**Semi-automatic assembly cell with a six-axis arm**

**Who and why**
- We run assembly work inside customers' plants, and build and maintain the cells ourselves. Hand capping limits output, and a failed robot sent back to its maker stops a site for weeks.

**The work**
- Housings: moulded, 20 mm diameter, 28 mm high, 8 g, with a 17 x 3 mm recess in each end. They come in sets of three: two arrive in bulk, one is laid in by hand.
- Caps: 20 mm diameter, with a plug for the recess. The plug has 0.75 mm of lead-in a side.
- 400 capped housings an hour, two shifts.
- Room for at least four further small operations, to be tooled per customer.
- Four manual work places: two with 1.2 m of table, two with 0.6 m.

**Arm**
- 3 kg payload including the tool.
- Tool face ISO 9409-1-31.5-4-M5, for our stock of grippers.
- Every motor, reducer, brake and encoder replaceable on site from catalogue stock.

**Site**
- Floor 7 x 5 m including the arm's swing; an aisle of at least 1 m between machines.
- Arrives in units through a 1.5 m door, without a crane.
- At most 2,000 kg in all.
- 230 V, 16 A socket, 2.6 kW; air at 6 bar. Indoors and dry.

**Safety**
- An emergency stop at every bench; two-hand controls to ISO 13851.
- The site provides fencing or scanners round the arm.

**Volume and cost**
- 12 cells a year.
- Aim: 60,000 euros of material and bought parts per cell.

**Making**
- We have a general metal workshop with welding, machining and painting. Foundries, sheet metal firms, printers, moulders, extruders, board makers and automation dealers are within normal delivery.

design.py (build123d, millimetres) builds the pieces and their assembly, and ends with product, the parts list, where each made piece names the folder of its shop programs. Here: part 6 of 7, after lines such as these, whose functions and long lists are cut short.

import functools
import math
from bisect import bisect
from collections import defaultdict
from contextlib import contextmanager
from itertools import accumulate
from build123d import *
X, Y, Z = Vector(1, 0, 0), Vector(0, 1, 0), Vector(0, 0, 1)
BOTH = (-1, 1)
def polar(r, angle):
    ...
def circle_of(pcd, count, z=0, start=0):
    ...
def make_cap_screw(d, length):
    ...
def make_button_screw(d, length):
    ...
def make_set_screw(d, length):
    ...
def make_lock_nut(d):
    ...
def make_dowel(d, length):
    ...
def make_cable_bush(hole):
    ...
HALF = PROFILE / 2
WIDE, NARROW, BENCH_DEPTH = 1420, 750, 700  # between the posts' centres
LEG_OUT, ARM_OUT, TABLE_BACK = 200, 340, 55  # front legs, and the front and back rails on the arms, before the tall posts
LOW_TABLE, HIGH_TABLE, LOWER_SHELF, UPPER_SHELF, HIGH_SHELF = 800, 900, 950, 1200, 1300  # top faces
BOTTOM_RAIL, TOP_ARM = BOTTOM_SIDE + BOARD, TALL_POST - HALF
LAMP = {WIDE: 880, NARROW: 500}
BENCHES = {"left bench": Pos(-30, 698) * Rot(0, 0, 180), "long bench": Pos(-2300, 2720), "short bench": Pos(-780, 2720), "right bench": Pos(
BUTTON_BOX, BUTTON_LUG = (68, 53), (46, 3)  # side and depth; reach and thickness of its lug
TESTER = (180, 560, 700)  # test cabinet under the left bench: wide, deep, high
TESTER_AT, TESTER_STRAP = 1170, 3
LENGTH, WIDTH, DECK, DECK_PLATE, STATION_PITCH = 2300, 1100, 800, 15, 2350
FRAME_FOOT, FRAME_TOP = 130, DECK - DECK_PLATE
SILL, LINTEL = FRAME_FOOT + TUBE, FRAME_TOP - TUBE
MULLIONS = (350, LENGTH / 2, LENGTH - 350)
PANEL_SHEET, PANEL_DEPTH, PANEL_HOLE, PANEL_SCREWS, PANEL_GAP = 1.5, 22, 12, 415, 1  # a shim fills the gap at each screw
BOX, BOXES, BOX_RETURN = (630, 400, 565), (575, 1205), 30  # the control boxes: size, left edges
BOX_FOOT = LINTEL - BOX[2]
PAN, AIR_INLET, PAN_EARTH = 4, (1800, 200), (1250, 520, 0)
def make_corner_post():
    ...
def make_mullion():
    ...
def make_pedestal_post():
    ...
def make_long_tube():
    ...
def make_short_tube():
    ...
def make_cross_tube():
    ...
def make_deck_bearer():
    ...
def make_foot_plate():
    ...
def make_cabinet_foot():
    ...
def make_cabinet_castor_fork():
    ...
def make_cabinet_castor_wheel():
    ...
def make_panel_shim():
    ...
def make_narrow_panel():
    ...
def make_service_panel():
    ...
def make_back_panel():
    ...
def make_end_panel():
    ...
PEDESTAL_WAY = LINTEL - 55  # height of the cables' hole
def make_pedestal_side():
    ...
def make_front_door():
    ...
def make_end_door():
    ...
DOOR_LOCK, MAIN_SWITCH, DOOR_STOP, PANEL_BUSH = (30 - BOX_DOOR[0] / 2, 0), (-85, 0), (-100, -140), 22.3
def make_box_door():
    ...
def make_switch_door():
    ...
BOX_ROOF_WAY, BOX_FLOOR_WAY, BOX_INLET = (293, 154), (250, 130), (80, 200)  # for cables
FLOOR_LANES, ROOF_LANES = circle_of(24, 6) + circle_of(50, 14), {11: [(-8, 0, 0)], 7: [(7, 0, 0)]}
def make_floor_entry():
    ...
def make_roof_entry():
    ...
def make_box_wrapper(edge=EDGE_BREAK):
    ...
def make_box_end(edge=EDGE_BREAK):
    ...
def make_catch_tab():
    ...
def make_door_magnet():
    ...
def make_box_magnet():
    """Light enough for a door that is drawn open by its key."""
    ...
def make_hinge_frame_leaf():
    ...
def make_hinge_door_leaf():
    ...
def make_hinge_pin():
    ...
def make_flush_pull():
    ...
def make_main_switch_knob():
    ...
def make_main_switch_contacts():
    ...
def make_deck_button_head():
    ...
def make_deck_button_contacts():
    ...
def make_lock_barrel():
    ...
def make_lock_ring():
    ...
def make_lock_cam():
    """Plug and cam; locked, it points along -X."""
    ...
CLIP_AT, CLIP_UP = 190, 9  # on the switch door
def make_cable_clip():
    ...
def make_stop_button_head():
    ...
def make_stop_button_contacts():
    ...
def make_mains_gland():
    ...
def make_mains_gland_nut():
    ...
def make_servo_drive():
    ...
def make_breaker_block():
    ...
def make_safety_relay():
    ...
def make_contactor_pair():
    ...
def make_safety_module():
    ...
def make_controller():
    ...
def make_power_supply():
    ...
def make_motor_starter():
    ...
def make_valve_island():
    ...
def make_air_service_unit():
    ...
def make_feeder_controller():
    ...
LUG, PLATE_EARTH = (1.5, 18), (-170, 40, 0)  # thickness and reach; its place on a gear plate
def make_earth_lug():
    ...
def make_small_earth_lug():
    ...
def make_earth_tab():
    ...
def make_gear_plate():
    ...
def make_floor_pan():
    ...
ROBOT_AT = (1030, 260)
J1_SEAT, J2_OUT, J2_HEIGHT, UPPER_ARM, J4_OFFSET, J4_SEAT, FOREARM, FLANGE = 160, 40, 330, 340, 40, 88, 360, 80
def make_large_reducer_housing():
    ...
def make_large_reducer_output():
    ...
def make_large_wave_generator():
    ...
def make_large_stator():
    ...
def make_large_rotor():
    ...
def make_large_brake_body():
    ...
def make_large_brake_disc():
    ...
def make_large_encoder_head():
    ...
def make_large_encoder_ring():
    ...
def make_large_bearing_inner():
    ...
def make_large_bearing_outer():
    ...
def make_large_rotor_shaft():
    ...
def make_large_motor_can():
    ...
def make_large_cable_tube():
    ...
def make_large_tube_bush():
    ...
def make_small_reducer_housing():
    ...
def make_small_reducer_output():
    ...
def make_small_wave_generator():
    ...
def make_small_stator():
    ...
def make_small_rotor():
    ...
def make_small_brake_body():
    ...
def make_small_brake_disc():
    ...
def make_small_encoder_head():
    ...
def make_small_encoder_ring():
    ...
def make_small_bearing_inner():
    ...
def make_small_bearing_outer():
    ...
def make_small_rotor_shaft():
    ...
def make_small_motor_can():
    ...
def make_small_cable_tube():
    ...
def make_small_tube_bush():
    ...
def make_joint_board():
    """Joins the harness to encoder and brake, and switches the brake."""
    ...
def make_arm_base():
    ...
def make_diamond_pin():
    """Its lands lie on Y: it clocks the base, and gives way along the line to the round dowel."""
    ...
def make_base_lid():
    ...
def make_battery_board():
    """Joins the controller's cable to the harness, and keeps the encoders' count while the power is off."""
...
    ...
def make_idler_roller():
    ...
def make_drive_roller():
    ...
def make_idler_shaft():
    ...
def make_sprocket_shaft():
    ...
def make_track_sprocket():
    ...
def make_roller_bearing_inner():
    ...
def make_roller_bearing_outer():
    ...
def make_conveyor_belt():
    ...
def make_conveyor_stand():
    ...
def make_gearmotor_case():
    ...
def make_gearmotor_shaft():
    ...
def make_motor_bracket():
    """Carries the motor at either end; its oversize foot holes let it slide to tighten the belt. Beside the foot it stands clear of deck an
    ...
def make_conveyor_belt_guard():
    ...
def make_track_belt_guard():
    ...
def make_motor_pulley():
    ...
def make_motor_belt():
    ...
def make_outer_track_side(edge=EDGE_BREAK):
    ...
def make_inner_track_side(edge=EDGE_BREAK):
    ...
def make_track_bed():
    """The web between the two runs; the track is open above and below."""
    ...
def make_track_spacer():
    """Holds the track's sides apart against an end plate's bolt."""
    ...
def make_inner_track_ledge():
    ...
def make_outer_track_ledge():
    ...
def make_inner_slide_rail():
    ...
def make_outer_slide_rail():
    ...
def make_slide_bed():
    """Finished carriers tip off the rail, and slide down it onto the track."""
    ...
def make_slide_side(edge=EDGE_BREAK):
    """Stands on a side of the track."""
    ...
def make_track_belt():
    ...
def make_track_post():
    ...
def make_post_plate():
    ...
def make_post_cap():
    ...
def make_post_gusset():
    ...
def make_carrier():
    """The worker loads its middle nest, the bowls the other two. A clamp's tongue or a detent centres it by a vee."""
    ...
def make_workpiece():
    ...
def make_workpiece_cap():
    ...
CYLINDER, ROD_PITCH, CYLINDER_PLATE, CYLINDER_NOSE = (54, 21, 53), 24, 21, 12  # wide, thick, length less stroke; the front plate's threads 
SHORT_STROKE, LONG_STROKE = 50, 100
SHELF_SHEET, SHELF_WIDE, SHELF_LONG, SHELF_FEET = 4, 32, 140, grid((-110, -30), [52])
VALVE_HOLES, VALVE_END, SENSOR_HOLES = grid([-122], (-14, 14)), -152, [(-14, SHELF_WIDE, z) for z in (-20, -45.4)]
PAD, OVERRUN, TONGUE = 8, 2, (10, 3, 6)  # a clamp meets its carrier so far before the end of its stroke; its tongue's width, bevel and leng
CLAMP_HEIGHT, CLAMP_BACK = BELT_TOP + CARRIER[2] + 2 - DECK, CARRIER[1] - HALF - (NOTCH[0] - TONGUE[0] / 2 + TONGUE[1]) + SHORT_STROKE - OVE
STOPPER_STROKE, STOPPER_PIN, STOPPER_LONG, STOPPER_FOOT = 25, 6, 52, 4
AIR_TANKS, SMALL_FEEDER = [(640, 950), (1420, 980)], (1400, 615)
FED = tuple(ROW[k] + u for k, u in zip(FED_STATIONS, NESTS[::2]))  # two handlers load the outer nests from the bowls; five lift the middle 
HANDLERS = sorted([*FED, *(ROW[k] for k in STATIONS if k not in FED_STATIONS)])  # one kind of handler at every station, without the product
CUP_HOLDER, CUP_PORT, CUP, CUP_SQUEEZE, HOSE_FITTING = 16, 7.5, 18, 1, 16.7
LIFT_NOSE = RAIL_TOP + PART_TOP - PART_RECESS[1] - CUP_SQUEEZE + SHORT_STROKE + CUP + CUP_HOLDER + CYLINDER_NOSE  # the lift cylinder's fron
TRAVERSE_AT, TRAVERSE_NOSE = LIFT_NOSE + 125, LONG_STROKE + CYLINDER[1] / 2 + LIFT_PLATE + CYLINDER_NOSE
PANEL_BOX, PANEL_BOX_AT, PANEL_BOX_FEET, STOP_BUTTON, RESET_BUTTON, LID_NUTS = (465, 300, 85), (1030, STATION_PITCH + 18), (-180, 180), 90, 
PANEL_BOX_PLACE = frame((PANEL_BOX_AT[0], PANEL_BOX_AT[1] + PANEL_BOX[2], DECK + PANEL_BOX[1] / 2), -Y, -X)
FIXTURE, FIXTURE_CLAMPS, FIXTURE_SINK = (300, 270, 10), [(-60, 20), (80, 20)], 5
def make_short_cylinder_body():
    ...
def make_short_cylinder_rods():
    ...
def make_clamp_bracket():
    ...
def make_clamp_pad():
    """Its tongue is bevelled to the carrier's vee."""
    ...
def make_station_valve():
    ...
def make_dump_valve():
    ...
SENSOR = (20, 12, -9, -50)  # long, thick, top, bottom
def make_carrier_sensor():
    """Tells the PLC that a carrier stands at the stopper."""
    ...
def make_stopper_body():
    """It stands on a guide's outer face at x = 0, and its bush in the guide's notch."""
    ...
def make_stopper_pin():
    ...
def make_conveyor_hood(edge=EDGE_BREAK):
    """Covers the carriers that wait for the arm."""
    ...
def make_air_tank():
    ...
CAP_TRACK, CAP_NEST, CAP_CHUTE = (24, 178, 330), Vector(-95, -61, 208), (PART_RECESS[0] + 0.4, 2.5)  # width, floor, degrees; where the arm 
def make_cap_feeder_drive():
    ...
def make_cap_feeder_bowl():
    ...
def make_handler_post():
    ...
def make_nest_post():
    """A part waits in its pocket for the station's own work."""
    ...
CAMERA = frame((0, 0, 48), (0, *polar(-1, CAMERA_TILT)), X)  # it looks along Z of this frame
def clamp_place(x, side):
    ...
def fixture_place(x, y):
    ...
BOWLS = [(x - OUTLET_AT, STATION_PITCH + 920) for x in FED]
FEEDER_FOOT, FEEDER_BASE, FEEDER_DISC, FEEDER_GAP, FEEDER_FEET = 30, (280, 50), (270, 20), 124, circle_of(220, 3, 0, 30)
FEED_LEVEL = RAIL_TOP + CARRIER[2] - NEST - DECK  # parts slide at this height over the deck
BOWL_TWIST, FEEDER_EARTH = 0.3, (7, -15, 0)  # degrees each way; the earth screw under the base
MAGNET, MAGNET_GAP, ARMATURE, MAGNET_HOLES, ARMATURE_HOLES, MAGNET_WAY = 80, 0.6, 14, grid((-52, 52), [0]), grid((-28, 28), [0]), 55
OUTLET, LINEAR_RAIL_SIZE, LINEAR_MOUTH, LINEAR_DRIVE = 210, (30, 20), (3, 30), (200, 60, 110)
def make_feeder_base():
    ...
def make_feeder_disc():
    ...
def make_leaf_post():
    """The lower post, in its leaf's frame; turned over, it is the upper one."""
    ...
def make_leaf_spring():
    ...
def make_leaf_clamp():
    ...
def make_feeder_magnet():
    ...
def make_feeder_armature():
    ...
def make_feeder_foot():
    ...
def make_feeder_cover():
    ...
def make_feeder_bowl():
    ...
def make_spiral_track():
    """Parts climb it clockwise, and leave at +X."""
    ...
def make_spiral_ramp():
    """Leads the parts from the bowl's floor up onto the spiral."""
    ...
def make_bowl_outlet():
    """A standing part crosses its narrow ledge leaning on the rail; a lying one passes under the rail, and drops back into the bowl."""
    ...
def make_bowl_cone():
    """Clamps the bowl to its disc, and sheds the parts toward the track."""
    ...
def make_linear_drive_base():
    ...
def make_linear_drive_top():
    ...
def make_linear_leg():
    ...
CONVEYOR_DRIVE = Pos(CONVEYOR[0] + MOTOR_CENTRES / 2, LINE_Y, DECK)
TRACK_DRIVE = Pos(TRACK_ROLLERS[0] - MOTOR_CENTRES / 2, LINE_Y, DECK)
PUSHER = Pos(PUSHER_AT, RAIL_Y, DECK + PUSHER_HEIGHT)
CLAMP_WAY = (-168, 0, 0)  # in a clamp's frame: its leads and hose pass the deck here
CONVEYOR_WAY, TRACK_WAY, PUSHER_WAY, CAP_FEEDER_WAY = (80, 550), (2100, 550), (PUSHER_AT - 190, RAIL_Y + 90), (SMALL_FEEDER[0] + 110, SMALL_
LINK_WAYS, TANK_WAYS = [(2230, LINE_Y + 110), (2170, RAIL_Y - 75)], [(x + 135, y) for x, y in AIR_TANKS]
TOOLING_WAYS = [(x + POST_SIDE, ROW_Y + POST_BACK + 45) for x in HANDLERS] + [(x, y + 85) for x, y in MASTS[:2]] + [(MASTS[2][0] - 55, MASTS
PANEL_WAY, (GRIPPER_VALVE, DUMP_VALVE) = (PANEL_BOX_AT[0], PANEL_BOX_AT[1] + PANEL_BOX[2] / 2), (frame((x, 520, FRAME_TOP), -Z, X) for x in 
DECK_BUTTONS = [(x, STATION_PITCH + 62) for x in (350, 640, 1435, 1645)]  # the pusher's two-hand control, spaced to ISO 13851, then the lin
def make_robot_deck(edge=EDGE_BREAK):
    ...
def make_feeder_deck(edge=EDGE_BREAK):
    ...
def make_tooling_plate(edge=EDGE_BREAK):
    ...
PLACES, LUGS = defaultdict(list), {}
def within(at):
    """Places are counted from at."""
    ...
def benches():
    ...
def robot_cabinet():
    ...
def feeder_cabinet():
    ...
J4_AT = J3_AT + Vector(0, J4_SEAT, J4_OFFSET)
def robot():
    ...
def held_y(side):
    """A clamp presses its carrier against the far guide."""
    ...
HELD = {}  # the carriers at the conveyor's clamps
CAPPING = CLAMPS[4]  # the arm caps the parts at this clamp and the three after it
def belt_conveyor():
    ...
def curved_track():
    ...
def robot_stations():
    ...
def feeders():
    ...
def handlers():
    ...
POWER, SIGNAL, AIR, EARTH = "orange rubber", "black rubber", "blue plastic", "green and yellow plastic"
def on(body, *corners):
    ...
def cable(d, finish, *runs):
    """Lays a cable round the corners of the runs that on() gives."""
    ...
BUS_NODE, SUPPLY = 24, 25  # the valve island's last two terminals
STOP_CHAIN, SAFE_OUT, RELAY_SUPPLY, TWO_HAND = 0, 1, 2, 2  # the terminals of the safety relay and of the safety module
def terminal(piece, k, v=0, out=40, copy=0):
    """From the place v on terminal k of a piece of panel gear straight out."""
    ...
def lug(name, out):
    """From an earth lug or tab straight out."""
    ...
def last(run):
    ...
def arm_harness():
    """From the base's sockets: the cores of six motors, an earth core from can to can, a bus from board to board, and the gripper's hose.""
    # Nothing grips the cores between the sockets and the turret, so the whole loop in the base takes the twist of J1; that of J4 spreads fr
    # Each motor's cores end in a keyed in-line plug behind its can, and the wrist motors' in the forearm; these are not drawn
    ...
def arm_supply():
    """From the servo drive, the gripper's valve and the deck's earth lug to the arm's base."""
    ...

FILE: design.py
# Rails:   230 V 16 A, from the mains cord through the main switch and a 30 mA residual current device to four breakers: servo drive (10 A), power supply (2 A),
#          contactor pair (6 A), and the benches' lamps and test cabinet (6 A). Behind the contactors hang the speed controller, the cap feeder and both feeder controllers.
#          300 V, inside the servo drive: J1 to J3 take 5.5 A peak, J4 2 A. 48 V, inside the servo drive: J5 and J6 take 9 A peak.
#          24 V 10 A, from the power supply: PLC, safety relay and module, contactor coils, valves, sensors, cameras, buttons. 24 V 3 A, from the servo drive: brakes and encoders.
#          Air at 0.5 MPa: service unit, then the valve island (handlers, pusher, bench clamps) and the two tanks; behind the tanks the dump valve (clamps, stoppers, gripper).
# Earth:   from the breaker block's earth terminals on in every mains cable, and by wires of their own to the gear plates, both boxes and their doors, both frames and decks,
#          the motor brackets, the feeder bases and the arm's base. In the arm one core goes from the power socket to the four motor cans and the upper arm.
# Arm:     a screened cable of 19 cores (three for each motor, and earth) and a signal cable go from the drive to the plugs on the base. The bus (24 V, brake release, encoder
#          data, battery) goes from the signal socket over the battery board and the joint boards of J1, J2 and J3 to the encoder and brake of J4, and on to those of the wrist motors.
#          The boards switch the large brakes and make 5 V for the large encoders; J4 to J6 take 24 V for their encoders, and their brakes hang on the release line.
#          The button on the base joins that line to 24 V, so that the arm can be moved by hand without drive power.
# Line:    the geared motors hang on the speed controller, the bowls' solenoids and the linear drives on the feeder controllers; the PLC gives each its run input. Valves, stoppers,
#          sensors, reed switches, cameras and the start and halt buttons hang on the PLC; those of the feeder station over the valve island's bus node and the link along the curved track.
#          The pusher's and the bench clamps' valves get their 24 V from the safety module, and only while both buttons of their two-hand control are held.
# Stop:    six buttons (switch door, panel box, four benches) lie in one two-channel chain. It opens the safety relay and the safety module, which by wires of their own take away
#          the drive's torque (the brakes close), drop the contactors (belts and all feeders stop) and open both dump valves. The gripper's spring keeps its grip.
#          The reset button is on the panel box, out of the arm's reach. The cell has no fence of its own: the arm needs the site's guarding
def wiring():
    floor_ways = [Vector(x + BOX_FLOOR_WAY[0], BOX_FLOOR_WAY[1], BOX_FOOT) for x in BOXES]
    under_boxes, under_deck = BOX_FOOT - 35, LINTEL - 25
    lanes = [iter(FLOOR_LANES) for _ in BOXES]

    def out_of(box, start, down_to=under_boxes):
        """From a terminal through the floor of its box."""
        way = floor_ways[box] + next(lanes[box])
        return start + on(None, way + Z * 70, (way.X, way.Y, down_to))

    def risen(box, start):
        """And up behind it, to the deck."""
        run = out_of(box, start)
        return run + on(None, *((last(run).X, BOX[1] + 60, z) for z in (under_boxes, under_deck)))

    pedestal_lanes = {side: iter([polar(15, 40 * k) for k in range(9)]) for side in BOTH}

    def into_pedestal(side):
        (y, z), x = next(pedestal_lanes[side]), MULLIONS[1 + side] - side * PANEL_HOLE
        return on(None, *((x + side * u, WIDTH / 2 + y, PEDESTAL_WAY + z) for u in (-50, 70)))

    def link(k):
        """Along the curved track, into the feeder cabinet."""
        z, (first, second), off = ROLLER_AT - 20 + 9 * k, LINK_WAYS, SIDE + 5
        ends = [(x, y + 7 * (k - 2)) for x, y in (first, second)]
        bend = [(*Vector(TRACK_X - TRACK_BEND, y) + polar(TRACK_BEND - off + 1, a),)[:2] for y, angles in ((LINE_Y + TRACK_BEND, (-80, -60, -40, -20, 0)), (RAIL_Y - TRACK_BEND, (0, 20, 40, 60, 80))) for a in angles]
        run = [ends[0], (TRACK_X - TRACK_BEND - 70, LINE_Y + 60), *bend, (TRACK_X - TRACK_BEND - 90, RAIL_Y - 65), ends[1]]
        return into_pedestal(1) + on(None, (*ends[0], under_deck), *((x, y, z) for x, y in run), (*ends[1], under_deck))

    def button_lead(piece, copy, v=0):
        """Down out of a bench's button box."""
        with within(PLACES[f"{piece} station box"][copy]):
            return on(None, *((0, -BUTTON_BOX[0] / 2 - down, BUTTON_BOX[1] / 2 + v) for down in (0, 14)))

    # control boxes
    mains, feed = (Vector(x + BOX_INLET[0], BOX_INLET[1], 0) for x in BOXES)
    cable(9, SIGNAL, on(None, (mains.X, WIDTH - 60, 5), mains + Z * 5, mains + Z * 450), terminal("Breaker block", 0, -20, 120)[::-1])
    door = Pos(BOXES[0] + BOX[0] / 2, 0, BOX_FOOT + BOX[2] / 2)
    for d, (x, v), deep, end in ((7, MAIN_SWITCH, 62, terminal("Breaker block", 0, 20, 200)), (4, DOOR_STOP, 47, terminal("Safety relay", STOP_CHAIN, 25, 150))):
        with within(door):
            hinge_side = on("switch box door", (x, deep, -v), (x, deep + 35, -v), *((CLIP_AT + u, PANEL_SHEET + CLIP_UP, -v) for u in (-45, 0, 35)), (255, 50, -v)) + on(None, (275, 100, 200), (150, 115, 220))
        cable(d, SIGNAL, hinge_side, end[::-1])
    inside = [(7, ("Breaker block", 1, 20, 190), ("Servo drive", 2, -40, 70)), (6, ("Breaker block", 3, 20, 60), ("Contactor pair", 0, 15, 45)), (4, ("Safety relay", SAFE_OUT, 25, 150), ("Servo drive", 3, 0, 70)),
              (4, ("Safety relay", SAFE_OUT, 10, 110), ("Contactor pair", 0, -15, 130)), (4, ("Power supply", 0, 20, 90), ("Controller", 0, 20, 45)), (4, ("Controller", 4, 20, 45), ("Motor starter", 0, 22, 55))]
    for d, a, b in inside:
        cable(d, SIGNAL, terminal(*a), terminal(*b)[::-1])
    cable(6, SIGNAL, out_of(0, terminal("Breaker block", 2, -20, 180), under_boxes - 20), on(None, feed + Z * (under_boxes - 20), feed + Z * (BOX_FOOT + 70)), terminal("Power supply", 0, -20, 130)[::-1])
    between = [(6, ("Contactor pair", 1, -18, 170), ("Motor starter", 0, 0, 160)), (5, ("Safety relay", RELAY_SUPPLY, -25, 140), ("Controller", 0, -20, 170)), (5, ("Servo drive", 4, -40, 70), ("Controller", 1, -20, 170))]
    for d, a, b in between:
        cable(d, SIGNAL, out_of(0, terminal(*a)), out_of(1, terminal(*b))[::-1])
    for copy, v, corners in ((0, -5, [(150, WIDTH + 25)]), (3, -20, [(LENGTH - 220, WIDTH), (2900, 2000)])):  # the left and the right bench's stop buttons; the right one's cable passes between the bench's feet
        lead = button_lead("Stop", copy)
        cable(4, SIGNAL, out_of(0, terminal("Safety relay", STOP_CHAIN, v, 140), 3), on(None, *((*p, 3) for p in (*corners, (last(lead).X, last(lead).Y)))), lead[::-1])
    cable(4, SIGNAL, button_lead("Stop", 1, -10), button_lead("Stop", 2, -10)[::-1])  # the long bench's stop button lies in the chain behind the short bench's

    def forward(name, far):
        start = lug(name, 25)
        return start + on(None, last(start) - Y * far)
    cable(3, EARTH, forward("switch box", 105), terminal("Breaker block", 1, -20, 30)[::-1])
    for name in ("switch box", "logic box"):
        cable(3, EARTH, lug(f"{name} door", 50), forward(name, 270)[::-1])
        shell = lug(f"{name} shell", 25)
        cable(3, EARTH, shell, on(None, last(shell) - Y * 130), forward(name, 220)[::-1])
    cable(3, EARTH, out_of(0, forward("switch box", 240)), out_of(1, forward("logic box", 240))[::-1])
    cable(3, EARTH, risen(0, forward("switch box", 255)), lug("robot cabinet", 15)[::-1])
    deck_lug = lug("robot deck", 15)
    cable(3, EARTH, deck_lug, on(None, last(deck_lug) - Z * 80), lug("robot cabinet", 33)[::-1])

    # robot station
    for name, at, side, way in (("conveyor", CONVEYOR_DRIVE, 1, CONVEYOR_WAY), ("track", TRACK_DRIVE, -1, TRACK_WAY)):
        with within(at):
            end = on(None, (side * MOTOR_CENTRES / 2, -MOTOR_OUT - 100, ROLLER_AT - DECK - 40), (side * MOTOR_CENTRES / 2, -MOTOR_OUT - 100, 18))
        cable(5, SIGNAL, risen(1, terminal("Motor starter", 1, 20 * side, 175 + 15 * side)), into_pedestal(-side), on(None, (way[0] + 2 * side, way[1], under_deck), (way[0] + 2 * side, way[1], DECK + 18)), end[::-1])
        start, x = lug(name, 19), way[0] - 4 * side
        cable(3, EARTH, risen(1, terminal("Motor starter", 0, 8 * side - 16, 175)), into_pedestal(-side), on(None, (x, way[1], under_deck), (x, way[1], last(start).Z - 6)), start[::-1])
    x, y = CAP_FEEDER_WAY
    for d, v, start in ((5, -3, risen(0, terminal("Contactor pair", 1, 0, 180))), (3, 4, risen(1, terminal("Controller", 4, -20, 170)))):
        cable(d, SIGNAL, start, on(None, (x, y + v, under_deck), (x, y + v, DECK + 45), (SMALL_FEEDER[0] + 75, y + v, DECK + 45)))

    # the hoses branch at tees that are not drawn
    tanks = [on(None, (x + 73, y, DECK + 45), (*way, DECK + 45), (*way, under_deck)) for (x, y), way in zip(AIR_TANKS, TANK_WAYS)]
    drop = FRAME_TOP - under_deck
    side_port, coil = lambda s: on(None, (-123, 22 * s, 10), (-123, 60 * s, 10), (-123, 60 * s, drop)), lambda: on(None, (VALVE_END, 0, 13), (-190, 0, 13), (-190, 0, drop))
    with within(DUMP_VALVE):
        dump_in, dump_out, dump_coil = side_port(-1), side_port(1), coil()
    with within(GRIPPER_VALVE):
        gripper_in, gripper_coil = side_port(-1), coil()
    cable(6, AIR, tanks[0], tanks[1][::-1])
    cable(6, AIR, tanks[1], dump_in[::-1])
    cable(4, AIR, dump_out, gripper_in[::-1])
    cable(4, SIGNAL, risen(0, terminal("Safety relay", SAFE_OUT, -10, 140)), dump_coil[::-1])
    cable(3, SIGNAL, risen(1, terminal("Controller", 2, -20, 170)), gripper_coil[::-1])
    for k, (x, side) in enumerate(CLAMPS):
        output, supply = (run + (into_pedestal(-1) if x < MULLIONS[0] else []) for run in (risen(1, terminal("Controller", 2 + k // 4, 8 * (k % 4) - 8, 170)), dump_out))
        with within(clamp_place(x, side)):
            down = lambda y: ((CLAMP_WAY[0], y, 13), (CLAMP_WAY[0], y, under_deck - DECK - CLAMP_HEIGHT))
            cable(4, SIGNAL, on(None, (VALVE_END, 4, 13), *down(4)), output[::-1])
            cable(4, AIR, on(None, (VALVE_END, -4, 13), *down(-4)), supply[::-1])
            clamp_leads()
            tail, low, y = CLAMP_BACK - SIDE - STOPPER_LONG + 2, ROLLER_AT + STOPPER_UP - 14 - DECK - CLAMP_HEIGHT, -side * STOPPER_AHEAD
            for d, finish, u, half, v in ((3, SIGNAL, VALVE_END + 7, 12, 3), (4, AIR, -112, 22, -3)):  # on to the stopper's valve
                cable(d, finish, on(None, (u, -side * half, 16), (u, y + v, 16), (u, y + v, low), (tail, y + v, low)))

    # feeder station
    def pan(piece, k, v=0, copy=0):
        return terminal(piece, k, v, 150, copy)

    def through_deck(start, way, top):
        return start + on(None, (*way, under_deck - 60), (*way, top))

    inlet = Vector(AIR_INLET[0], STATION_PITCH + AIR_INLET[1])
    cable(10, AIR, on(None, (inlet.X, STATION_PITCH + WIDTH - 60, 5), inlet + Z * 5, inlet + Z * 500), terminal("Air service unit", 0, 0, 137)[::-1])
    cable(8, AIR, terminal("Air service unit", 2, 10, 60), pan("Valve island", SUPPLY)[::-1])
    cable(6, AIR, tanks[1], link(0), terminal("Air service unit", 2, -10, 100)[::-1])
    cable(6, SIGNAL, risen(0, terminal("Contactor pair", 1, 18, 190)), link(1), pan("Feeder controller", 0, 40, 1)[::-1])
    cable(6, SIGNAL, pan("Feeder controller", 1, 40, 1), pan("Feeder controller", 0, 40)[::-1])
    cable(6, SIGNAL, risen(1, terminal("Controller", 3, -20, 170)), link(2), pan("Valve island", BUS_NODE, 24)[::-1])
    cable(6, SIGNAL, risen(0, terminal("Safety relay", STOP_CHAIN, 10, 140)), link(4), pan("Safety module", STOP_CHAIN, 25)[::-1])
    cable(3, SIGNAL, pan("Safety module", SAFE_OUT, 20), terminal("Air service unit", 1, 0, 70)[::-1])
    cable(4, SIGNAL, pan("Safety module", SAFE_OUT, -20), pan("Valve island", BUS_NODE, -26)[::-1])
    for up, deep, v in ((STOP_BUTTON, 47, 3), (RESET_BUTTON, 40, -3)):
        with within(PANEL_BOX_PLACE):
            button = on(None, (deep - PANEL_BOX[0] / 2, -up, PANEL_BOX[2] / 2 - 4), (v, -up, PANEL_BOX[2] / 2), (v, PANEL_BOX[1] / 2 + DECK - under_deck + 30, PANEL_BOX[2] / 2))
        cable(4, SIGNAL, button, pan("Safety module", STOP_CHAIN, 2 * v)[::-1])
    for k, at in enumerate(DECK_BUTTONS):
        end = pan("Safety module", TWO_HAND, 25 - 12 * k) if k < 2 else pan("Valve island", BUS_NODE, -6 - 4 * k)
        cable(4, SIGNAL, on(None, (*at, FRAME_TOP - 38), (*at, under_deck - 30)), end[::-1])
    floor, deck_lug = lug("pan", 25) + on(None, last(lug("pan", 25)) + Z * 200), lug("feeder deck", 15)
    cable(3, EARTH, floor, pan("Feeder controller", 0, 0, 1)[::-1])
    cable(3, EARTH, lug("robot cabinet", 25), link(3), floor[::-1])
    cable(3, EARTH, deck_lug, on(None, last(deck_lug) - Z * 100), floor[::-1])
    for k, ((x, y), fed) in enumerate(zip(BOWLS, FED)):
        magnet_side = DECK + FEEDER_FOOT + FEEDER_BASE[1] + 40
        cable(5, SIGNAL, through_deck(pan("Feeder controller", 0, -40, k), (x, y - MAGNET_WAY), magnet_side), on(None, (x, y - 32, magnet_side)))
        cable(3, SIGNAL, pan("Valve island", BUS_NODE, -2 - 4 * k), pan("Feeder controller", 1, 15, k)[::-1])
        earth = lug(f"feeder {k + 1}", MAGNET_WAY + FEEDER_EARTH[1] - LUG[1])
        cable(3, EARTH, pan("Feeder controller", 0, -20, k), on(None, (last(earth).X, last(earth).Y, under_deck - 60)), earth[::-1])
        level, (u, v) = DECK + FEED_LEVEL - 80, TOOLING_WAYS[HANDLERS.index(fed)]
        cable(4, SIGNAL, through_deck(pan("Feeder controller", 1, -40, k), (u, v + 8), level), on(None, (fed + LINEAR_DRIVE[1] / 2, v + 8, level)))
    for k, (x, way) in enumerate(zip(HANDLERS, TOOLING_WAYS)):
        traverse, lift, spots = f"handler {k + 1} traverse", f"handler {k + 1} lift", iter([Vector(), *map(Vector, circle_of(12, 6))])
        rise = lambda valve, v, top: through_deck(pan("Valve island", 3 * k + valve, v), list(Vector(way) + next(spots))[:2], TRAVERSE_AT + top)
        tail, side, lift_top, port_at = ROW_Y + TRAVERSE_NOSE + CYLINDER[2] + LONG_STROKE, x + CYLINDER[0] / 2, LIFT_NOSE + CYLINDER[2] + SHORT_STROKE, LIFT_NOSE - CYLINDER_NOSE - CUP_PORT
        nose, y = tail - CYLINDER[2] - LONG_STROKE + 12, ROW_Y + LONG_STROKE
        cable(4, AIR, rise(0, 20, 25), on(None, (x + 12, tail + 35, TRAVERSE_AT), (x + 12, tail, TRAVERSE_AT)))
        cable(4, AIR, rise(0, 0, 25), on(None, (side + 20, tail, TRAVERSE_AT), (side + 20, nose, TRAVERSE_AT), (side, nose, TRAVERSE_AT)))
        cable(3, SIGNAL, rise(0, -20, 35), on(None, (x - 6, tail + 25, TRAVERSE_AT + 9), (x - 6, tail, TRAVERSE_AT + 9)))
        loop = lambda u, ahead=0: on(None, (x + u, ROW_Y + 240, TRAVERSE_AT + 75)) + on(traverse, (x + u, y - ahead, TRAVERSE_AT + 75))
        cable(4, AIR, rise(1, 20, 75), loop(12), on(traverse, (x + 12, y, lift_top)))
        cable(4, AIR, rise(1, 0, 75), loop(47), on(traverse, (x + 47, y, LIFT_NOSE + 12), (side, y, LIFT_NOSE + 12)))
        cable(3, SIGNAL, rise(1, -20, 75), loop(-6, 9), on(traverse, (x - 6, y - 9, lift_top)))
        cable(4, AIR, rise(2, 0, 75), loop(54), on(lift, (x + 45, y - 60, port_at + 30), (x + 15, y - 62, port_at), (x, y - 47, port_at), (x, y - 10 - HOSE_FITTING, port_at)))
    for k, (at, way) in enumerate(zip(PLACES["Camera"], TOOLING_WAYS[len(HANDLERS):])):
        with within(at * CAMERA):
            plug = on(None, (0, 0, -70), (0, 0, -38))
        cable(4, SIGNAL, through_deck(pan("Valve island", BUS_NODE, 7 * k), way, plug[0][1].Z + 15), plug)
    spots = iter(list(Vector(PUSHER_WAY) + p)[:2] for p in circle_of(24, 11))
    with within(PUSHER):
        tail, side = -CYLINDER[2] - LONG_STROKE, -CYLINDER[0] / 2
        ends = [on(None, (tail - 37, 12, 10), (tail, 12, 10)), on(None, (tail - 45, side - 20, 10), (-12, side - 20, 10), (-12, side, 10)), on(None, (tail - 37, 6, 20), (tail, 6, 20))]
    with within(PLACES["Gap sensor"][0]):
        ends.append(on(None, (0, 0, -70), (0, 0, -40)))
    for (d, finish, v), end in zip(((4, AIR, 20), (4, AIR, 0), (3, SIGNAL, -20), (3, SIGNAL, -26)), ends):
        cable(d, finish, through_deck(pan("Valve island", 3 * len(HANDLERS), v), next(spots), last(end).Z), end)

    # the short bench: its clamps hang on the valve island's supply and bus node, its buttons on the safety module
    fixture = PLACES["Fixture plate"][0]
    for k, at in enumerate(FIXTURE_CLAMPS):
        for lane, (finish, y, feed) in enumerate(((SIGNAL, 4, BUS_NODE), (AIR, -4, SUPPLY)), 2 * k):
            u, v = next(spots)
            with within(fixture * fixture_place(*at)):
                valve = on(None, (VALVE_END, y, 13), (VALVE_END - 24, y, 13))
            z, front = HIGH_TABLE + 3 + 4.5 * lane, STATION_PITCH + 23
            cable(4, finish, through_deck(pan("Valve island", feed, -10 - 8 * k), (u, v), z), on(None, (20, v, z), (20, front, z), (last(valve).X, front, z)), valve[::-1])
        with within(fixture * fixture_place(*at)):
            clamp_leads()
    for k, (piece, copy, post) in enumerate((("Start", 0, TWO_HAND), ("Start", 1, TWO_HAND), ("Stop", 1, STOP_CHAIN))):
        (u, v), lead = next(spots), button_lead(piece, copy, 5 - 5 * k)
        (_, y, z), x = last(lead), 30 - 5 * k
        cable(4, SIGNAL, through_deck(pan("Safety module", post, -10 - 8 * k), (u, v), z), on(None, (x, v, z), (x, y, z)), lead[::-1])

    with within(BENCHES["left bench"] * Pos(TESTER_AT + TESTER[0], 300)):
        cable(7, SIGNAL, on(None, (0, 0, 250), (28, 0, 250), (28, 0, 4), (-TESTER_AT - TESTER[0] - HALF - 3, -100, 4)))  # the tester's own mains cord, with earth

    # the benches' breaker feeds the tester and the lamps; their cords plug into these cables with locking connectors, which are not drawn
    plugs = {name: (at * Pos(-HALF - 3, 200, 4)).position for name, at in BENCHES.items()}
    branch = (LENGTH + 40, 1000, 4)
    cable(7, SIGNAL, out_of(0, terminal("Breaker block", 4, -20, 180), 4), on(None, plugs["left bench"]))
    cable(7, SIGNAL, out_of(0, terminal("Breaker block", 4, 10, 170), 4), on(None, branch, (LENGTH + 40, STATION_PITCH - 50, 4), (2100, plugs["short bench"].Y, 4), plugs["short bench"], plugs["long bench"]))
    cable(7, SIGNAL, on(None, branch, plugs["right bench"]))

    # benches: each lamp's cord comes down beside a post; its earth core is drawn beside it
    for name, width in zip(BENCHES, (WIDE, WIDE, NARROW, NARROW)):
        with within(BENCHES[name]):
            x, y = (width - LAMP[width]) / 2 + 15, -(ARM_OUT + TABLE_BACK) / 2
            for d, finish, v in ((5, SIGNAL, 0), (2.5, EARTH, -4)):
                cable(d, finish, on(None, (x, y + v, TOP_ARM - 14), (x, y + v, TOP_ARM - 50), (v - HALF - 3, v - HALF - 12, TOP_ARM - 50), (v - HALF - 3, HALF - 2, TOP_ARM - 80), (v - HALF - 3, HALF - 2, 90), (v - HALF - 15, 50, 3), (v - HALF - 3, 200, 3)))


def clamp_leads():
    """Hoses from a station's valve to both ends of its cylinder."""
    # The leads of its sensor, reed switches and stopper join the valve's in one cable; the splitter is not drawn
    x, y, plug = SENSOR_HOLES[0][0], SHELF_WIDE - SENSOR[1] / 2, VALVE_END + 7
    cable(3, SIGNAL, on(None, (x, y, SENSOR[3]), (x, y, -62), (plug, y, -62), (plug, y, 8), (plug, 12, 8)))
    cable(3, SIGNAL, on(None, (-60, 6, CYLINDER[1] - 1.5), (-60, 6, 39), (plug, 6, 39), (plug, 6, 26)))
    for outlet, out, inlet in ((-131, -59, -12), (-119, -54, 15 - CYLINDER[2] - SHORT_STROKE)):
        cable(4, AIR, on(None, (outlet, -22, 10), (outlet, out, 10), (inlet, out, 10), (inlet, -CYLINDER[0] / 2, 10)))


TOOL_AT = Vector(*ROBOT_AT, DECK) + J4_AT + Y * (J5_AT + TOOL_POINT)
CUP_AT = Vector(HANDLERS[0], ROW_Y + LONG_STROKE, LIFT_NOSE - CYLINDER_NOSE)
VACUUM = {"of": "air", "bar": 0.6, "in": list(CUP_AT - Z * (CUP_HOLDER + CUP - 2)), "out": list(CUP_AT - Z * CUP_PORT - Y * (8 + HOSE_FITTING)), "bore": 2}  # 0.6 bar below the room's, from a cup to its hose


def arm(*angles):
    return {f"J{k + 1}": round(angle, 3) for k, angle in enumerate(angles)}


def over(x, y, z, turn=0):
    """The arm's angles with the tool point there and the gripper pointing down; unturned, its jaws close along the conveyor."""
    plan = Vector(x, y) - Vector(ROBOT_AT)
    out, up, forearm = plan.length - J2_OUT, z + TOOL_POINT - DECK - J2_HEIGHT, math.hypot(FOREARM, J4_OFFSET)
    span, j1 = math.hypot(out, up), math.degrees(math.atan2(-plan.X, plan.Y))
    j2 = math.atan2(out, up) - math.acos((UPPER_ARM ** 2 + span ** 2 - forearm ** 2) / (2 * UPPER_ARM * span))
    pitch = math.atan2(UPPER_ARM * math.cos(j2) - up, out - UPPER_ARM * math.sin(j2)) + math.atan2(J4_OFFSET, FOREARM)
    return arm(j1, math.degrees(j2), math.degrees(pitch - j2), 0, 90 - math.degrees(pitch), j1 + turn)


def every(name, count, to):
    return {name.format(k + 1): to for k in range(count)}


GRIP_HIGH, JAW_GRIP = 8.5, 2.4  # the tool point over a cap's plug, and the jaws' travel onto its head


def cycle():
    """The arm takes a cap from the feeder's nest and presses it into a part on a clamped carrier; the stoppers let the carriers go. The handlers load the row, and the pusher moves it on."""
    lifts, traverses = (functools.partial(every, f"handler {{}} {axis}", len(HANDLERS)) for axis in ("lift", "traverse"))
    clamps, jaws = lambda to: dict.fromkeys(HELD, to), lambda to: {"right jaw": to, "left jaw": to}
    nest, seat = Vector(*SMALL_FEEDER, DECK) + CAP_NEST, Vector(CAPPING[0] + NESTS[2], held_y(CAPPING[1]), BELT_TOP + PART_TOP - PART_RECESS[1])
    pick, place = ([over(at.X, at.Y, at.Z + GRIP_HIGH + z, turn) for z in (90, 0)] for at, turn in ((nest, 90), (seat, 0)))
    belts = lambda to: {"conveyor": -to, "track": -to}
    steps = [(1, {**pick[0], **belts(300)}), (0.5, {**pick[1], **clamps(SHORT_STROKE - OVERRUN), **lifts(SHORT_STROKE)}), (0.3, {**jaws(JAW_GRIP), **every("feeder {}", 2, BOWL_TWIST)}),
             (0.5, {**pick[0], **lifts(0)}), (0.9, {**arm(-45, 15, -5, 70, 45, 120), **traverses(LONG_STROKE), **every("feeder {}", 2, -BOWL_TWIST)}), (0.9, place[0]), (0.5, {**place[1], **lifts(SHORT_STROKE)}),
             (0.3, jaws(0)), (0.5, {**place[0], **lifts(0), **clamps(0), **every("stopper {}", len(CLAMPS), STOPPER_STROKE)}), (1, {**arm(0, 0, 0, 0, 0, 0), **traverses(0), "pusher": LONG_STROKE, **belts(600)})]
    return [{"move": move, "seconds": seconds} for seconds, move in steps]


if __name__ == "__main__":
    robot_cabinet()
    feeder_cabinet()
    belt_conveyor()
    curved_track()
    robot_stations()
    robot()
    feeders()
    handlers()
    benches()
    arm_harness()
    arm_supply()
    wiring()
    assembly = Compound(children=[
        *[at * make_corner_post() for at in PLACES["Corner post"]],  # Corner post
        *[at * make_cross_tube() for at in PLACES["Cross tube"]],  # Cross tube
        *[at * make_long_tube() for at in PLACES["Long tube"]],  # Long tube
        *[at * make_short_tube() for at in PLACES["Short tube"]],  # Short tube
        *[at * make_pedestal_post() for at in PLACES["Pedestal post"]],  # Pedestal post
        *[at * make_mullion() for at in PLACES["Mullion"]],  # Mullion
        *[at * make_deck_bearer() for at in PLACES["Deck bearer"]],  # Deck bearer
        *[at * make_earth_tab() for at in PLACES["Earth tab"]],  # Earth tab
        *[at * make_foot_plate() for at in PLACES["Foot plate"]],  # Foot plate
        *[at * make_catch_tab() for at in PLACES["Catch tab"]],  # Catch tab
        *[at * make_hinge_frame_leaf() for at in PLACES["Hinge frame leaf"]],  # Hinge frame leaf
        *[at * make_cabinet_foot() for at in PLACES["Cabinet foot"]],  # Cabinet foot
        *[at * make_cabinet_castor_fork() for at in PLACES["Cabinet castor fork"]],  # Cabinet castor fork
        *[at * make_cabinet_castor_wheel() for at in PLACES["Cabinet castor wheel"]],  # Cabinet castor wheel
        *[at * make_narrow_panel() for at in PLACES["Narrow panel"]],  # Narrow panel
        *[at * make_panel_shim() for at in PLACES["Panel shim"]],  # Panel shim
        *[at * make_button_screw(4, 8) for at in PLACES["Button screw M4x8"]],  # Button screw M4x8
        *[at * make_pedestal_side() for at in PLACES["Pedestal side"]],  # Pedestal side
        *[at * make_cable_bush(50) for at in PLACES["Cable bush 50"]],  # Cable bush 50
        *[at * make_narrow_panel() for at in PLACES["Narrow back panel"]],  # Narrow back panel
        *[at * make_back_panel() for at in PLACES["Back panel"]],  # Back panel
        *[at * make_end_panel() for at in PLACES["End panel"]],  # End panel
        *[at * make_robot_deck() for at in PLACES["Robot deck"]],  # Robot deck
        *[at * make_cable_bush(40) for at in PLACES["Cable bush 40"]],  # Cable bush 40
        *[at * make_cable_bush(18) for at in PLACES["Cable bush 18"]],  # Cable bush 18
        *[at * make_air_tank() for at in PLACES["Air tank"]],  # Air tank
        *[at * make_cap_feeder_drive() for at in PLACES["Cap feeder drive"]],  # Cap feeder drive
        *[at * make_cap_feeder_bowl() for at in PLACES["Cap feeder bowl"]],  # Cap feeder bowl
        *[at * make_cap_screw(8, 30) for at in PLACES["Cap screw M8x30"]],  # Cap screw M8x30
        *[at * make_station_valve() for at in PLACES["Station valve"]],  # Station valve
        *[at * make_cap_screw(4, 30) for at in PLACES["Cap screw M4x30"]],  # Cap screw M4x30
        *[at * make_dump_valve() for at in PLACES["Dump valve"]],  # Dump valve

        *[at * make_earth_lug() for at in PLACES["Earth lug"]],  # Earth lug
        *[at * make_cap_screw(8, 50) for at in PLACES["Cap screw M8x50"]],  # Cap screw M8x50
        *[at * make_workpiece_cap() for at in PLACES["Workpiece cap"]],  # Workpiece cap
        *[at * make_box_wrapper() for at in PLACES["Box wrapper"]],  # Box wrapper
        *[at * make_box_end() for at in PLACES["Box end"]],  # Box end
        *[at * make_gear_plate() for at in PLACES["Gear plate"]],  # Gear plate
        *[at * make_servo_drive() for at in PLACES["Servo drive"]],  # Servo drive
        *[at * make_button_screw(4, 6) for at in PLACES["Button screw M4x6"]],  # Button screw M4x6
        *[at * make_breaker_block() for at in PLACES["Breaker block"]],  # Breaker block
        *[at * make_safety_relay() for at in PLACES["Safety relay"]],  # Safety relay
        *[at * make_contactor_pair() for at in PLACES["Contactor pair"]],  # Contactor pair
        *[at * make_button_screw(5, 8) for at in PLACES["Button screw M5x8"]],  # Button screw M5x8
        *[at * make_mains_gland() for at in PLACES["Mains gland"]],  # Mains gland
        *[at * make_mains_gland_nut() for at in PLACES["Mains gland nut"]],  # Mains gland nut
        *[at * make_floor_entry() for at in PLACES["Floor entry"]],  # Floor entry
        *[at * make_roof_entry() for at in PLACES["Roof entry"]],  # Roof entry
        *[at * make_box_magnet() for at in PLACES["Box magnet"]],  # Box magnet
        *[at * make_switch_door() for at in PLACES["Switch door"]],  # Switch door
        *[at * make_hinge_door_leaf() for at in PLACES["Hinge door leaf"]],  # Hinge door leaf
        *[at * make_lock_barrel() for at in PLACES["Lock barrel"]],  # Lock barrel
        *[at * make_lock_ring() for at in PLACES["Lock ring"]],  # Lock ring
        *[at * make_main_switch_knob() for at in PLACES["Main switch knob"]],  # Main switch knob
        *[at * make_main_switch_contacts() for at in PLACES["Main switch contacts"]],  # Main switch contacts
        *[at * make_stop_button_head() for at in PLACES["Stop button head"]],  # Stop button head
        *[at * make_stop_button_contacts() for at in PLACES["Stop button contacts"]],  # Stop button contacts
        *[at * make_cable_clip() for at in PLACES["Cable clip"]],  # Cable clip
        *[at * make_lock_cam() for at in PLACES["Lock cam"]],  # Lock cam
        *[at * make_hinge_pin() for at in PLACES["Hinge pin"]],  # Hinge pin
        *[at * make_controller() for at in PLACES["Controller"]],  # Controller
        *[at * make_power_supply() for at in PLACES["Power supply"]],  # Power supply
        *[at * make_motor_starter() for at in PLACES["Motor starter"]],  # Motor starter
        *[at * make_box_door() for at in PLACES["Box door"]],  # Box door
        *[at * make_door_magnet() for at in PLACES["Door magnet"]],  # Door magnet
        *[at * make_end_door() for at in PLACES["End door"]],  # End door
        *[at * make_flush_pull() for at in PLACES["Flush pull"]],  # Flush pull
        *[at * make_floor_pan() for at in PLACES["Floor pan"]],  # Floor pan
        *[at * make_valve_island() for at in PLACES["Valve island"]],  # Valve island
        *[at * make_air_service_unit() for at in PLACES["Air service unit"]],  # Air service unit
        *[at * make_feeder_controller() for at in PLACES["Feeder controller"]],  # Feeder controller
        *[at * make_safety_module() for at in PLACES["Safety module"]],  # Safety module
        *[at * make_cable_bush(24) for at in PLACES["Cable bush 24"]],  # Cable bush 24
        *[at * make_service_panel() for at in PLACES["Service panel"]],  # Service panel
        *[at * make_feeder_deck() for at in PLACES["Feeder deck"]],  # Feeder deck
        *[at * make_tooling_plate() for at in PLACES["Tooling plate"]],  # Tooling plate
        *[at * make_handler_post() for at in PLACES["Handler post"]],  # Handler post
        *[at * make_dowel(6, 16) for at in PLACES["Dowel 6x16"]],  # Dowel 6x16
        *[at * make_nest_post() for at in PLACES["Nest post"]],  # Nest post
        *[at * make_linear_leg() for at in PLACES["Linear leg"]],  # Linear leg
        *[at * make_cap_screw(8, 40) for at in PLACES["Cap screw M8x40"]],  # Cap screw M8x40
        *[at * make_rail_post() for at in PLACES["Rail post"]],  # Rail post
        *[at * make_deck_button_head() for at in PLACES["Deck button head"]],  # Deck button head
        *[at * make_deck_button_contacts() for at in PLACES["Deck button contacts"]],  # Deck button contacts
        *[at * make_front_door() for at in PLACES["Front door"]],  # Front door
        *[at * make_conveyor_beam() for at in PLACES["Conveyor beam"]],  # Conveyor beam
        *[at * make_conveyor_guide() for at in PLACES["Conveyor guide"]],  # Conveyor guide
        *[at * make_idler_roller() for at in PLACES["Idler roller"]],  # Idler roller
        *[at * make_conveyor_end_plate() for at in PLACES["Conveyor end plate"]],  # Conveyor end plate
        *[at * make_roller_bearing_inner() for at in PLACES["Roller bearing inner"]],  # Roller bearing inner
        *[at * make_roller_bearing_outer() for at in PLACES["Roller bearing outer"]],  # Roller bearing outer
        *[at * make_drive_roller() for at in PLACES["Drive roller"]],  # Drive roller
        *[at * make_cap_screw(6, 75) for at in PLACES["Cap screw M6x75"]],  # Cap screw M6x75
        *[at * make_lock_nut(6) for at in PLACES["Lock nut M6"]],  # Lock nut M6
        *[at * make_conveyor_belt() for at in PLACES["Conveyor belt"]],  # Conveyor belt
        *[at * make_stopper_body() for at in PLACES["Stopper body"]],  # Stopper body
        *[at * make_stopper_pin() for at in PLACES["Stopper pin"]],  # Stopper pin
        *[at * make_cap_screw(6, 60) for at in PLACES["Cap screw M6x60"]],  # Cap screw M6x60
        *[at * make_conveyor_stand() for at in PLACES["Conveyor stand"]],  # Conveyor stand
        *[at * make_cap_screw(6, 65) for at in PLACES["Cap screw M6x65"]],  # Cap screw M6x65
        *[at * make_cap_screw(6, 16) for at in PLACES["Cap screw M6x16"]],  # Cap screw M6x16
        *[at * make_motor_pulley() for at in PLACES["Motor pulley"]],  # Motor pulley
        *[at * make_set_screw(3, 10) for at in PLACES["Set screw M3x10"]],  # Set screw M3x10
        *[at * make_motor_bracket() for at in PLACES["Motor bracket"]],  # Motor bracket
        *[at * make_gearmotor_case() for at in PLACES["Gearmotor case"]],  # Gearmotor case
        *[at * make_gearmotor_shaft() for at in PLACES["Gearmotor shaft"]],  # Gearmotor shaft
        *[at * make_button_screw(5, 12) for at in PLACES["Button screw M5x12"]],  # Button screw M5x12
        *[at * make_motor_belt() for at in PLACES["Motor belt"]],  # Motor belt
        *[at * make_conveyor_belt_guard() for at in PLACES["Conveyor belt guard"]],  # Conveyor belt guard
        *[at * make_carrier() for at in PLACES["Carrier"]],  # Carrier
        *[at * make_workpiece() for at in PLACES["Workpiece"]],  # Workpiece
        *[at * make_inner_track_side() for at in PLACES["Inner track side"]],  # Inner track side
        *[at * make_track_spacer() for at in PLACES["Track spacer"]],  # Track spacer
        *[at * make_inner_track_ledge() for at in PLACES["Inner track ledge"]],  # Inner track ledge
        *[at * make_track_bed() for at in PLACES["Track bed"]],  # Track bed
        *[at * make_outer_track_side() for at in PLACES["Outer track side"]],  # Outer track side
        *[at * make_outer_track_ledge() for at in PLACES["Outer track ledge"]],  # Outer track ledge
        *[at * make_post_plate() for at in PLACES["Post plate"]],  # Post plate
        *[at * make_track_post() for at in PLACES["Track post"]],  # Track post
        *[at * make_post_gusset() for at in PLACES["Post gusset"]],  # Post gusset
        *[at * make_post_cap() for at in PLACES["Post cap"]],  # Post cap
        *[at * make_slide_side() for at in PLACES["Slide side"]],  # Slide side
        *[at * make_slide_bed() for at in PLACES["Slide bed"]],  # Slide bed
        *[at * make_inner_slide_rail() for at in PLACES["Inner slide rail"]],  # Inner slide rail
        *[at * make_outer_slide_rail() for at in PLACES["Outer slide rail"]],  # Outer slide rail
        *[at * make_idler_shaft() for at in PLACES["Idler shaft"]],  # Idler shaft
        *[at * make_track_sprocket() for at in PLACES["Track sprocket"]],  # Track sprocket
        *[at * make_set_screw(4, 5) for at in PLACES["Set screw M4x5"]],  # Set screw M4x5
        *[at * make_conveyor_end_plate() for at in PLACES["Track end plate"]],  # Track end plate
        *[at * make_sprocket_shaft() for at in PLACES["Sprocket shaft"]],  # Sprocket shaft
        *[at * make_cap_screw(6, 85) for at in PLACES["Cap screw M6x85"]],  # Cap screw M6x85
        *[at * make_track_belt() for at in PLACES["Track belt"]],  # Track belt
        *[at * make_track_belt_guard() for at in PLACES["Track belt guard"]],  # Track belt guard
        *[at * make_clamp_bracket() for at in PLACES["Clamp bracket"]],  # Clamp bracket
        *[at * make_short_cylinder_body() for at in PLACES["Short cylinder body"]],  # Short cylinder body
        *[at * make_short_cylinder_rods() for at in PLACES["Short cylinder rods"]],  # Short cylinder rods
        *[at * make_cap_screw(4, 25) for at in PLACES["Cap screw M4x25"]],  # Cap screw M4x25
        *[at * make_clamp_pad() for at in PLACES["Clamp pad"]],  # Clamp pad
        *[at * make_button_screw(4, 16) for at in PLACES["Button screw M4x16"]],  # Button screw M4x16
        *[at * make_carrier_sensor() for at in PLACES["Carrier sensor"]],  # Carrier sensor
        *[at * make_cap_screw(3, 16) for at in PLACES["Cap screw M3x16"]],  # Cap screw M3x16
        *[at * make_cap_screw(6, 12) for at in PLACES["Cap screw M6x12"]],  # Cap screw M6x12
        *[at * make_conveyor_hood() for at in PLACES["Conveyor hood"]],  # Conveyor hood
        *[at * make_turret() for at in PLACES["Turret"]],  # Turret
        *[at * make_large_reducer_housing() for at in PLACES["Large reducer housing"]],  # Large reducer housing
        *[at * make_large_reducer_output() for at in PLACES["Large reducer output"]],  # Large reducer output
        *[at * make_large_wave_generator() for at in PLACES["Large wave generator"]],  # Large wave generator
        *[at * make_large_rotor_shaft() for at in PLACES["Large rotor shaft"]],  # Large rotor shaft
        *[at * make_set_screw(4, 4) for at in PLACES["Set screw M4x4"]],  # Set screw M4x4
        *[at * make_large_rotor() for at in PLACES["Large rotor"]],  # Large rotor
        *[at * make_large_motor_can() for at in PLACES["Large motor can"]],  # Large motor can
        *[at * make_large_stator() for at in PLACES["Large stator"]],  # Large stator
        *[at * make_cap_screw(4, 55) for at in PLACES["Cap screw M4x55"]],  # Cap screw M4x55
        *[at * make_small_earth_lug() for at in PLACES["Small earth lug"]],  # Small earth lug
        *[at * make_button_screw(3, 6) for at in PLACES["Button screw M3x6"]],  # Button screw M3x6
        *[at * make_large_bearing_inner() for at in PLACES["Large bearing inner"]],  # Large bearing inner
        *[at * make_large_bearing_outer() for at in PLACES["Large bearing outer"]],  # Large bearing outer
        *[at * make_large_brake_body() for at in PLACES["Large brake body"]],  # Large brake body
        *[at * make_large_brake_disc() for at in PLACES["Large brake disc"]],  # Large brake disc
        *[at * make_cap_screw(3, 14) for at in PLACES["Cap screw M3x14"]],  # Cap screw M3x14
        *[at * make_large_encoder_ring() for at in PLACES["Large encoder ring"]],  # Large encoder ring
        *[at * make_large_encoder_head() for at in PLACES["Large encoder head"]],  # Large encoder head
        *[at * make_joint_board() for at in PLACES["Joint board"]],  # Joint board
        *[at * make_cap_screw(5, 20) for at in PLACES["Cap screw M5x20"]],  # Cap screw M5x20
        *[at * make_arm_base() for at in PLACES["Arm base"]],  # Arm base
        *[at * make_cap_screw(6, 20) for at in PLACES["Cap screw M6x20"]],  # Cap screw M6x20
        *[at * make_large_cable_tube() for at in PLACES["Large cable tube"]],  # Large cable tube
        *[at * make_large_tube_bush() for at in PLACES["Large tube bush"]],  # Large tube bush
        *[at * make_stop_block() for at in PLACES["Stop block"]],  # Stop block
        *[at * make_stop_sleeve() for at in PLACES["Stop sleeve"]],  # Stop sleeve
        *[at * make_air_union() for at in PLACES["Air union"]],  # Air union
        *[at * make_signal_socket() for at in PLACES["Signal socket"]],  # Signal socket
        *[at * make_power_socket() for at in PLACES["Power socket"]],  # Power socket
        *[at * make_release_button_body() for at in PLACES["Release button body"]],  # Release button body
        *[at * make_release_button_cap() for at in PLACES["Release button cap"]],  # Release button cap
        *[at * make_base_lid() for at in PLACES["Base lid"]],  # Base lid
        *[at * make_standoff() for at in PLACES["Standoff"]],  # Standoff
        *[at * make_battery_board() for at in PLACES["Battery board"]],  # Battery board
        *[at * make_button_screw(4, 10) for at in PLACES["Button screw M4x10"]],  # Button screw M4x10
        *[at * make_support_bearing_inner() for at in PLACES["Support bearing inner"]],  # Support bearing inner
        *[at * make_support_bearing_outer() for at in PLACES["Support bearing outer"]],  # Support bearing outer
        *[at * make_drive_cheek() for at in PLACES["Drive cheek"]],  # Drive cheek
        *[at * make_forearm() for at in PLACES["Forearm"]],  # Forearm
        *[at * make_small_reducer_housing() for at in PLACES["Small reducer housing"]],  # Small reducer housing
        *[at * make_small_reducer_output() for at in PLACES["Small reducer output"]],  # Small reducer output
        *[at * make_small_wave_generator() for at in PLACES["Small wave generator"]],  # Small wave generator
        *[at * make_small_rotor_shaft() for at in PLACES["Small rotor shaft"]],  # Small rotor shaft
        *[at * make_small_rotor() for at in PLACES["Small rotor"]],  # Small rotor
        *[at * make_small_motor_can() for at in PLACES["Small motor can"]],  # Small motor can
        *[at * make_small_stator() for at in PLACES["Small stator"]],  # Small stator
        *[at * make_cap_screw(3, 50) for at in PLACES["Cap screw M3x50"]],  # Cap screw M3x50
        *[at * make_small_bearing_inner() for at in PLACES["Small bearing inner"]],  # Small bearing inner
        *[at * make_small_bearing_outer() for at in PLACES["Small bearing outer"]],  # Small bearing outer
        *[at * make_small_brake_body() for at in PLACES["Small brake body"]],  # Small brake body
        *[at * make_small_brake_disc() for at in PLACES["Small brake disc"]],  # Small brake disc
        *[at * make_small_encoder_ring() for at in PLACES["Small encoder ring"]],  # Small encoder ring
        *[at * make_small_encoder_head() for at in PLACES["Small encoder head"]],  # Small encoder head
        *[at * make_cap_screw(4, 16) for at in PLACES["Cap screw M4x16"]],  # Cap screw M4x16
        *[at * make_wrist_housing() for at in PLACES["Wrist housing"]],  # Wrist housing
        *[at * make_j5_reducer_housing() for at in PLACES["J5 reducer housing"]],  # J5 reducer housing
        *[at * make_j5_reducer_output() for at in PLACES["J5 reducer output"]],  # J5 reducer output
        *[at * make_j5_wave_generator() for at in PLACES["J5 wave generator"]],  # J5 wave generator
        *[at * make_dowel(3, 8) for at in PLACES["Dowel 3x8"]],  # Dowel 3x8
        *[at * make_cap_screw(3, 20) for at in PLACES["Cap screw M3x20"]],  # Cap screw M3x20
        *[at * make_cap_screw(4, 10) for at in PLACES["Cap screw M4x10"]],  # Cap screw M4x10
        *[at * make_wrist_bearing_inner() for at in PLACES["Wrist bearing inner"]],  # Wrist bearing inner
        *[at * make_wrist_bearing_outer() for at in PLACES["Wrist bearing outer"]],  # Wrist bearing outer
        *[at * make_wrist_trunnion() for at in PLACES["Wrist trunnion"]],  # Wrist trunnion
        *[at * make_belt_motor_plate() for at in PLACES["Belt motor plate"]],  # Belt motor plate
        *[at * make_wrist_motor_case() for at in PLACES["Wrist motor case"]],  # Wrist motor case
        *[at * make_wrist_motor_shaft() for at in PLACES["Wrist motor shaft"]],  # Wrist motor shaft
        *[at * make_cap_screw(3, 8) for at in PLACES["Cap screw M3x8"]],  # Cap screw M3x8
        *[at * make_cap_screw(3, 10) for at in PLACES["Cap screw M3x10"]],  # Cap screw M3x10
        *[at * make_wrist_pulley() for at in PLACES["Wrist pulley"]],  # Wrist pulley
        *[at * make_set_screw(3, 5) for at in PLACES["Set screw M3x5"]],  # Set screw M3x5
        *[at * make_wrist_belt() for at in PLACES["Wrist belt"]],  # Wrist belt
        *[at * make_motor_adapter() for at in PLACES["Motor adapter"]],  # Motor adapter
        *[at * make_j6_reducer_housing() for at in PLACES["J6 reducer housing"]],  # J6 reducer housing
        *[at * make_j6_reducer_output() for at in PLACES["J6 reducer output"]],  # J6 reducer output
        *[at * make_j6_wave_generator() for at in PLACES["J6 wave generator"]],  # J6 wave generator
        *[at * make_cap_screw(3, 28) for at in PLACES["Cap screw M3x28"]],  # Cap screw M3x28
        *[at * make_set_screw(3, 4) for at in PLACES["Set screw M3x4"]],  # Set screw M3x4
        *[at * make_tool_flange() for at in PLACES["Tool flange"]],  # Tool flange
        *[at * make_dowel(5, 10) for at in PLACES["Dowel 5x10"]],  # Dowel 5x10
        *[at * make_tool_plate() for at in PLACES["Tool plate"]],  # Tool plate
        *[at * make_cap_screw(5, 12) for at in PLACES["Cap screw M5x12"]],  # Cap screw M5x12
        *[at * make_gripper_body() for at in PLACES["Gripper body"]],  # Gripper body
        *[at * make_gripper_jaw() for at in PLACES["Gripper jaw"]],  # Gripper jaw
        *[at * make_gripper_finger() for at in PLACES["Gripper finger"]],  # Gripper finger
        *[at * make_cap_screw(3, 12) for at in PLACES["Cap screw M3x12"]],  # Cap screw M3x12
        *[at * make_finger_pad() for at in PLACES["Finger pad"]],  # Finger pad
        *[at * make_wrist_cover() for at in PLACES["Wrist cover"]],  # Wrist cover
        *[at * make_button_screw(3, 10) for at in PLACES["Button screw M3x10"]],  # Button screw M3x10
        *[at * make_belt_cover() for at in PLACES["Belt cover"]],  # Belt cover
        *[at * make_elbow() for at in PLACES["Elbow"]],  # Elbow
        *[at * make_cap_screw(4, 20) for at in PLACES["Cap screw M4x20"]],  # Cap screw M4x20
        *[at * make_small_cable_tube() for at in PLACES["Small cable tube"]],  # Small cable tube
        *[at * make_small_tube_bush() for at in PLACES["Small tube bush"]],  # Small tube bush
        *[at * make_elbow_cap() for at in PLACES["Elbow cap"]],  # Elbow cap
        *[at * make_dowel(6, 12) for at in PLACES["Dowel 6x12"]],  # Dowel 6x12
        *[at * make_diamond_pin() for at in PLACES["Diamond pin"]],  # Diamond pin
        *[at * make_support_cheek() for at in PLACES["Support cheek"]],  # Support cheek
        *[at * make_trunnion() for at in PLACES["Trunnion"]],  # Trunnion
        *[at * make_cheek_cover() for at in PLACES["Cheek cover"]],  # Cheek cover
        *[at * make_cap_screw(10, 25) for at in PLACES["Cap screw M10x25"]],  # Cap screw M10x25
        *[at * make_signal_plug() for at in PLACES["Signal plug"]],  # Signal plug
        *[at * make_power_plug() for at in PLACES["Power plug"]],  # Power plug
        *[at * make_feeder_foot() for at in PLACES["Feeder foot"]],  # Feeder foot
        *[at * make_feeder_base() for at in PLACES["Feeder base"]],  # Feeder base
        *[at * make_cap_screw(8, 60) for at in PLACES["Cap screw M8x60"]],  # Cap screw M8x60
        *[at * make_feeder_magnet() for at in PLACES["Feeder magnet"]],  # Feeder magnet
        *[at * make_feeder_armature() for at in PLACES["Feeder armature"]],  # Feeder armature
        *[at * make_leaf_post() for at in PLACES["Leaf post"]],  # Leaf post
        *[at * make_cap_screw(6, 22) for at in PLACES["Cap screw M6x22"]],  # Cap screw M6x22
        *[at * make_feeder_disc() for at in PLACES["Feeder disc"]],  # Feeder disc
        *[at * make_cap_screw(6, 25) for at in PLACES["Cap screw M6x25"]],  # Cap screw M6x25
        *[at * make_leaf_spring() for at in PLACES["Leaf spring"]],  # Leaf spring
        *[at * make_leaf_clamp() for at in PLACES["Leaf clamp"]],  # Leaf clamp
        *[at * make_feeder_cover() for at in PLACES["Feeder cover"]],  # Feeder cover
        *[at * make_feeder_bowl() for at in PLACES["Feeder bowl"]],  # Feeder bowl
        *[at * make_spiral_ramp() for at in PLACES["Spiral ramp"]],  # Spiral ramp
        *[at * make_spiral_track() for at in PLACES["Spiral track"]],  # Spiral track
        *[at * make_bowl_outlet() for at in PLACES["Bowl outlet"]],  # Bowl outlet
        *[at * make_bowl_cone() for at in PLACES["Bowl cone"]],  # Bowl cone
        *[at * make_cap_screw(12, 35) for at in PLACES["Cap screw M12x35"]],  # Cap screw M12x35
        *[at * make_linear_drive_base() for at in PLACES["Linear drive base"]],  # Linear drive base
        *[at * make_linear_drive_top() for at in PLACES["Linear drive top"]],  # Linear drive top
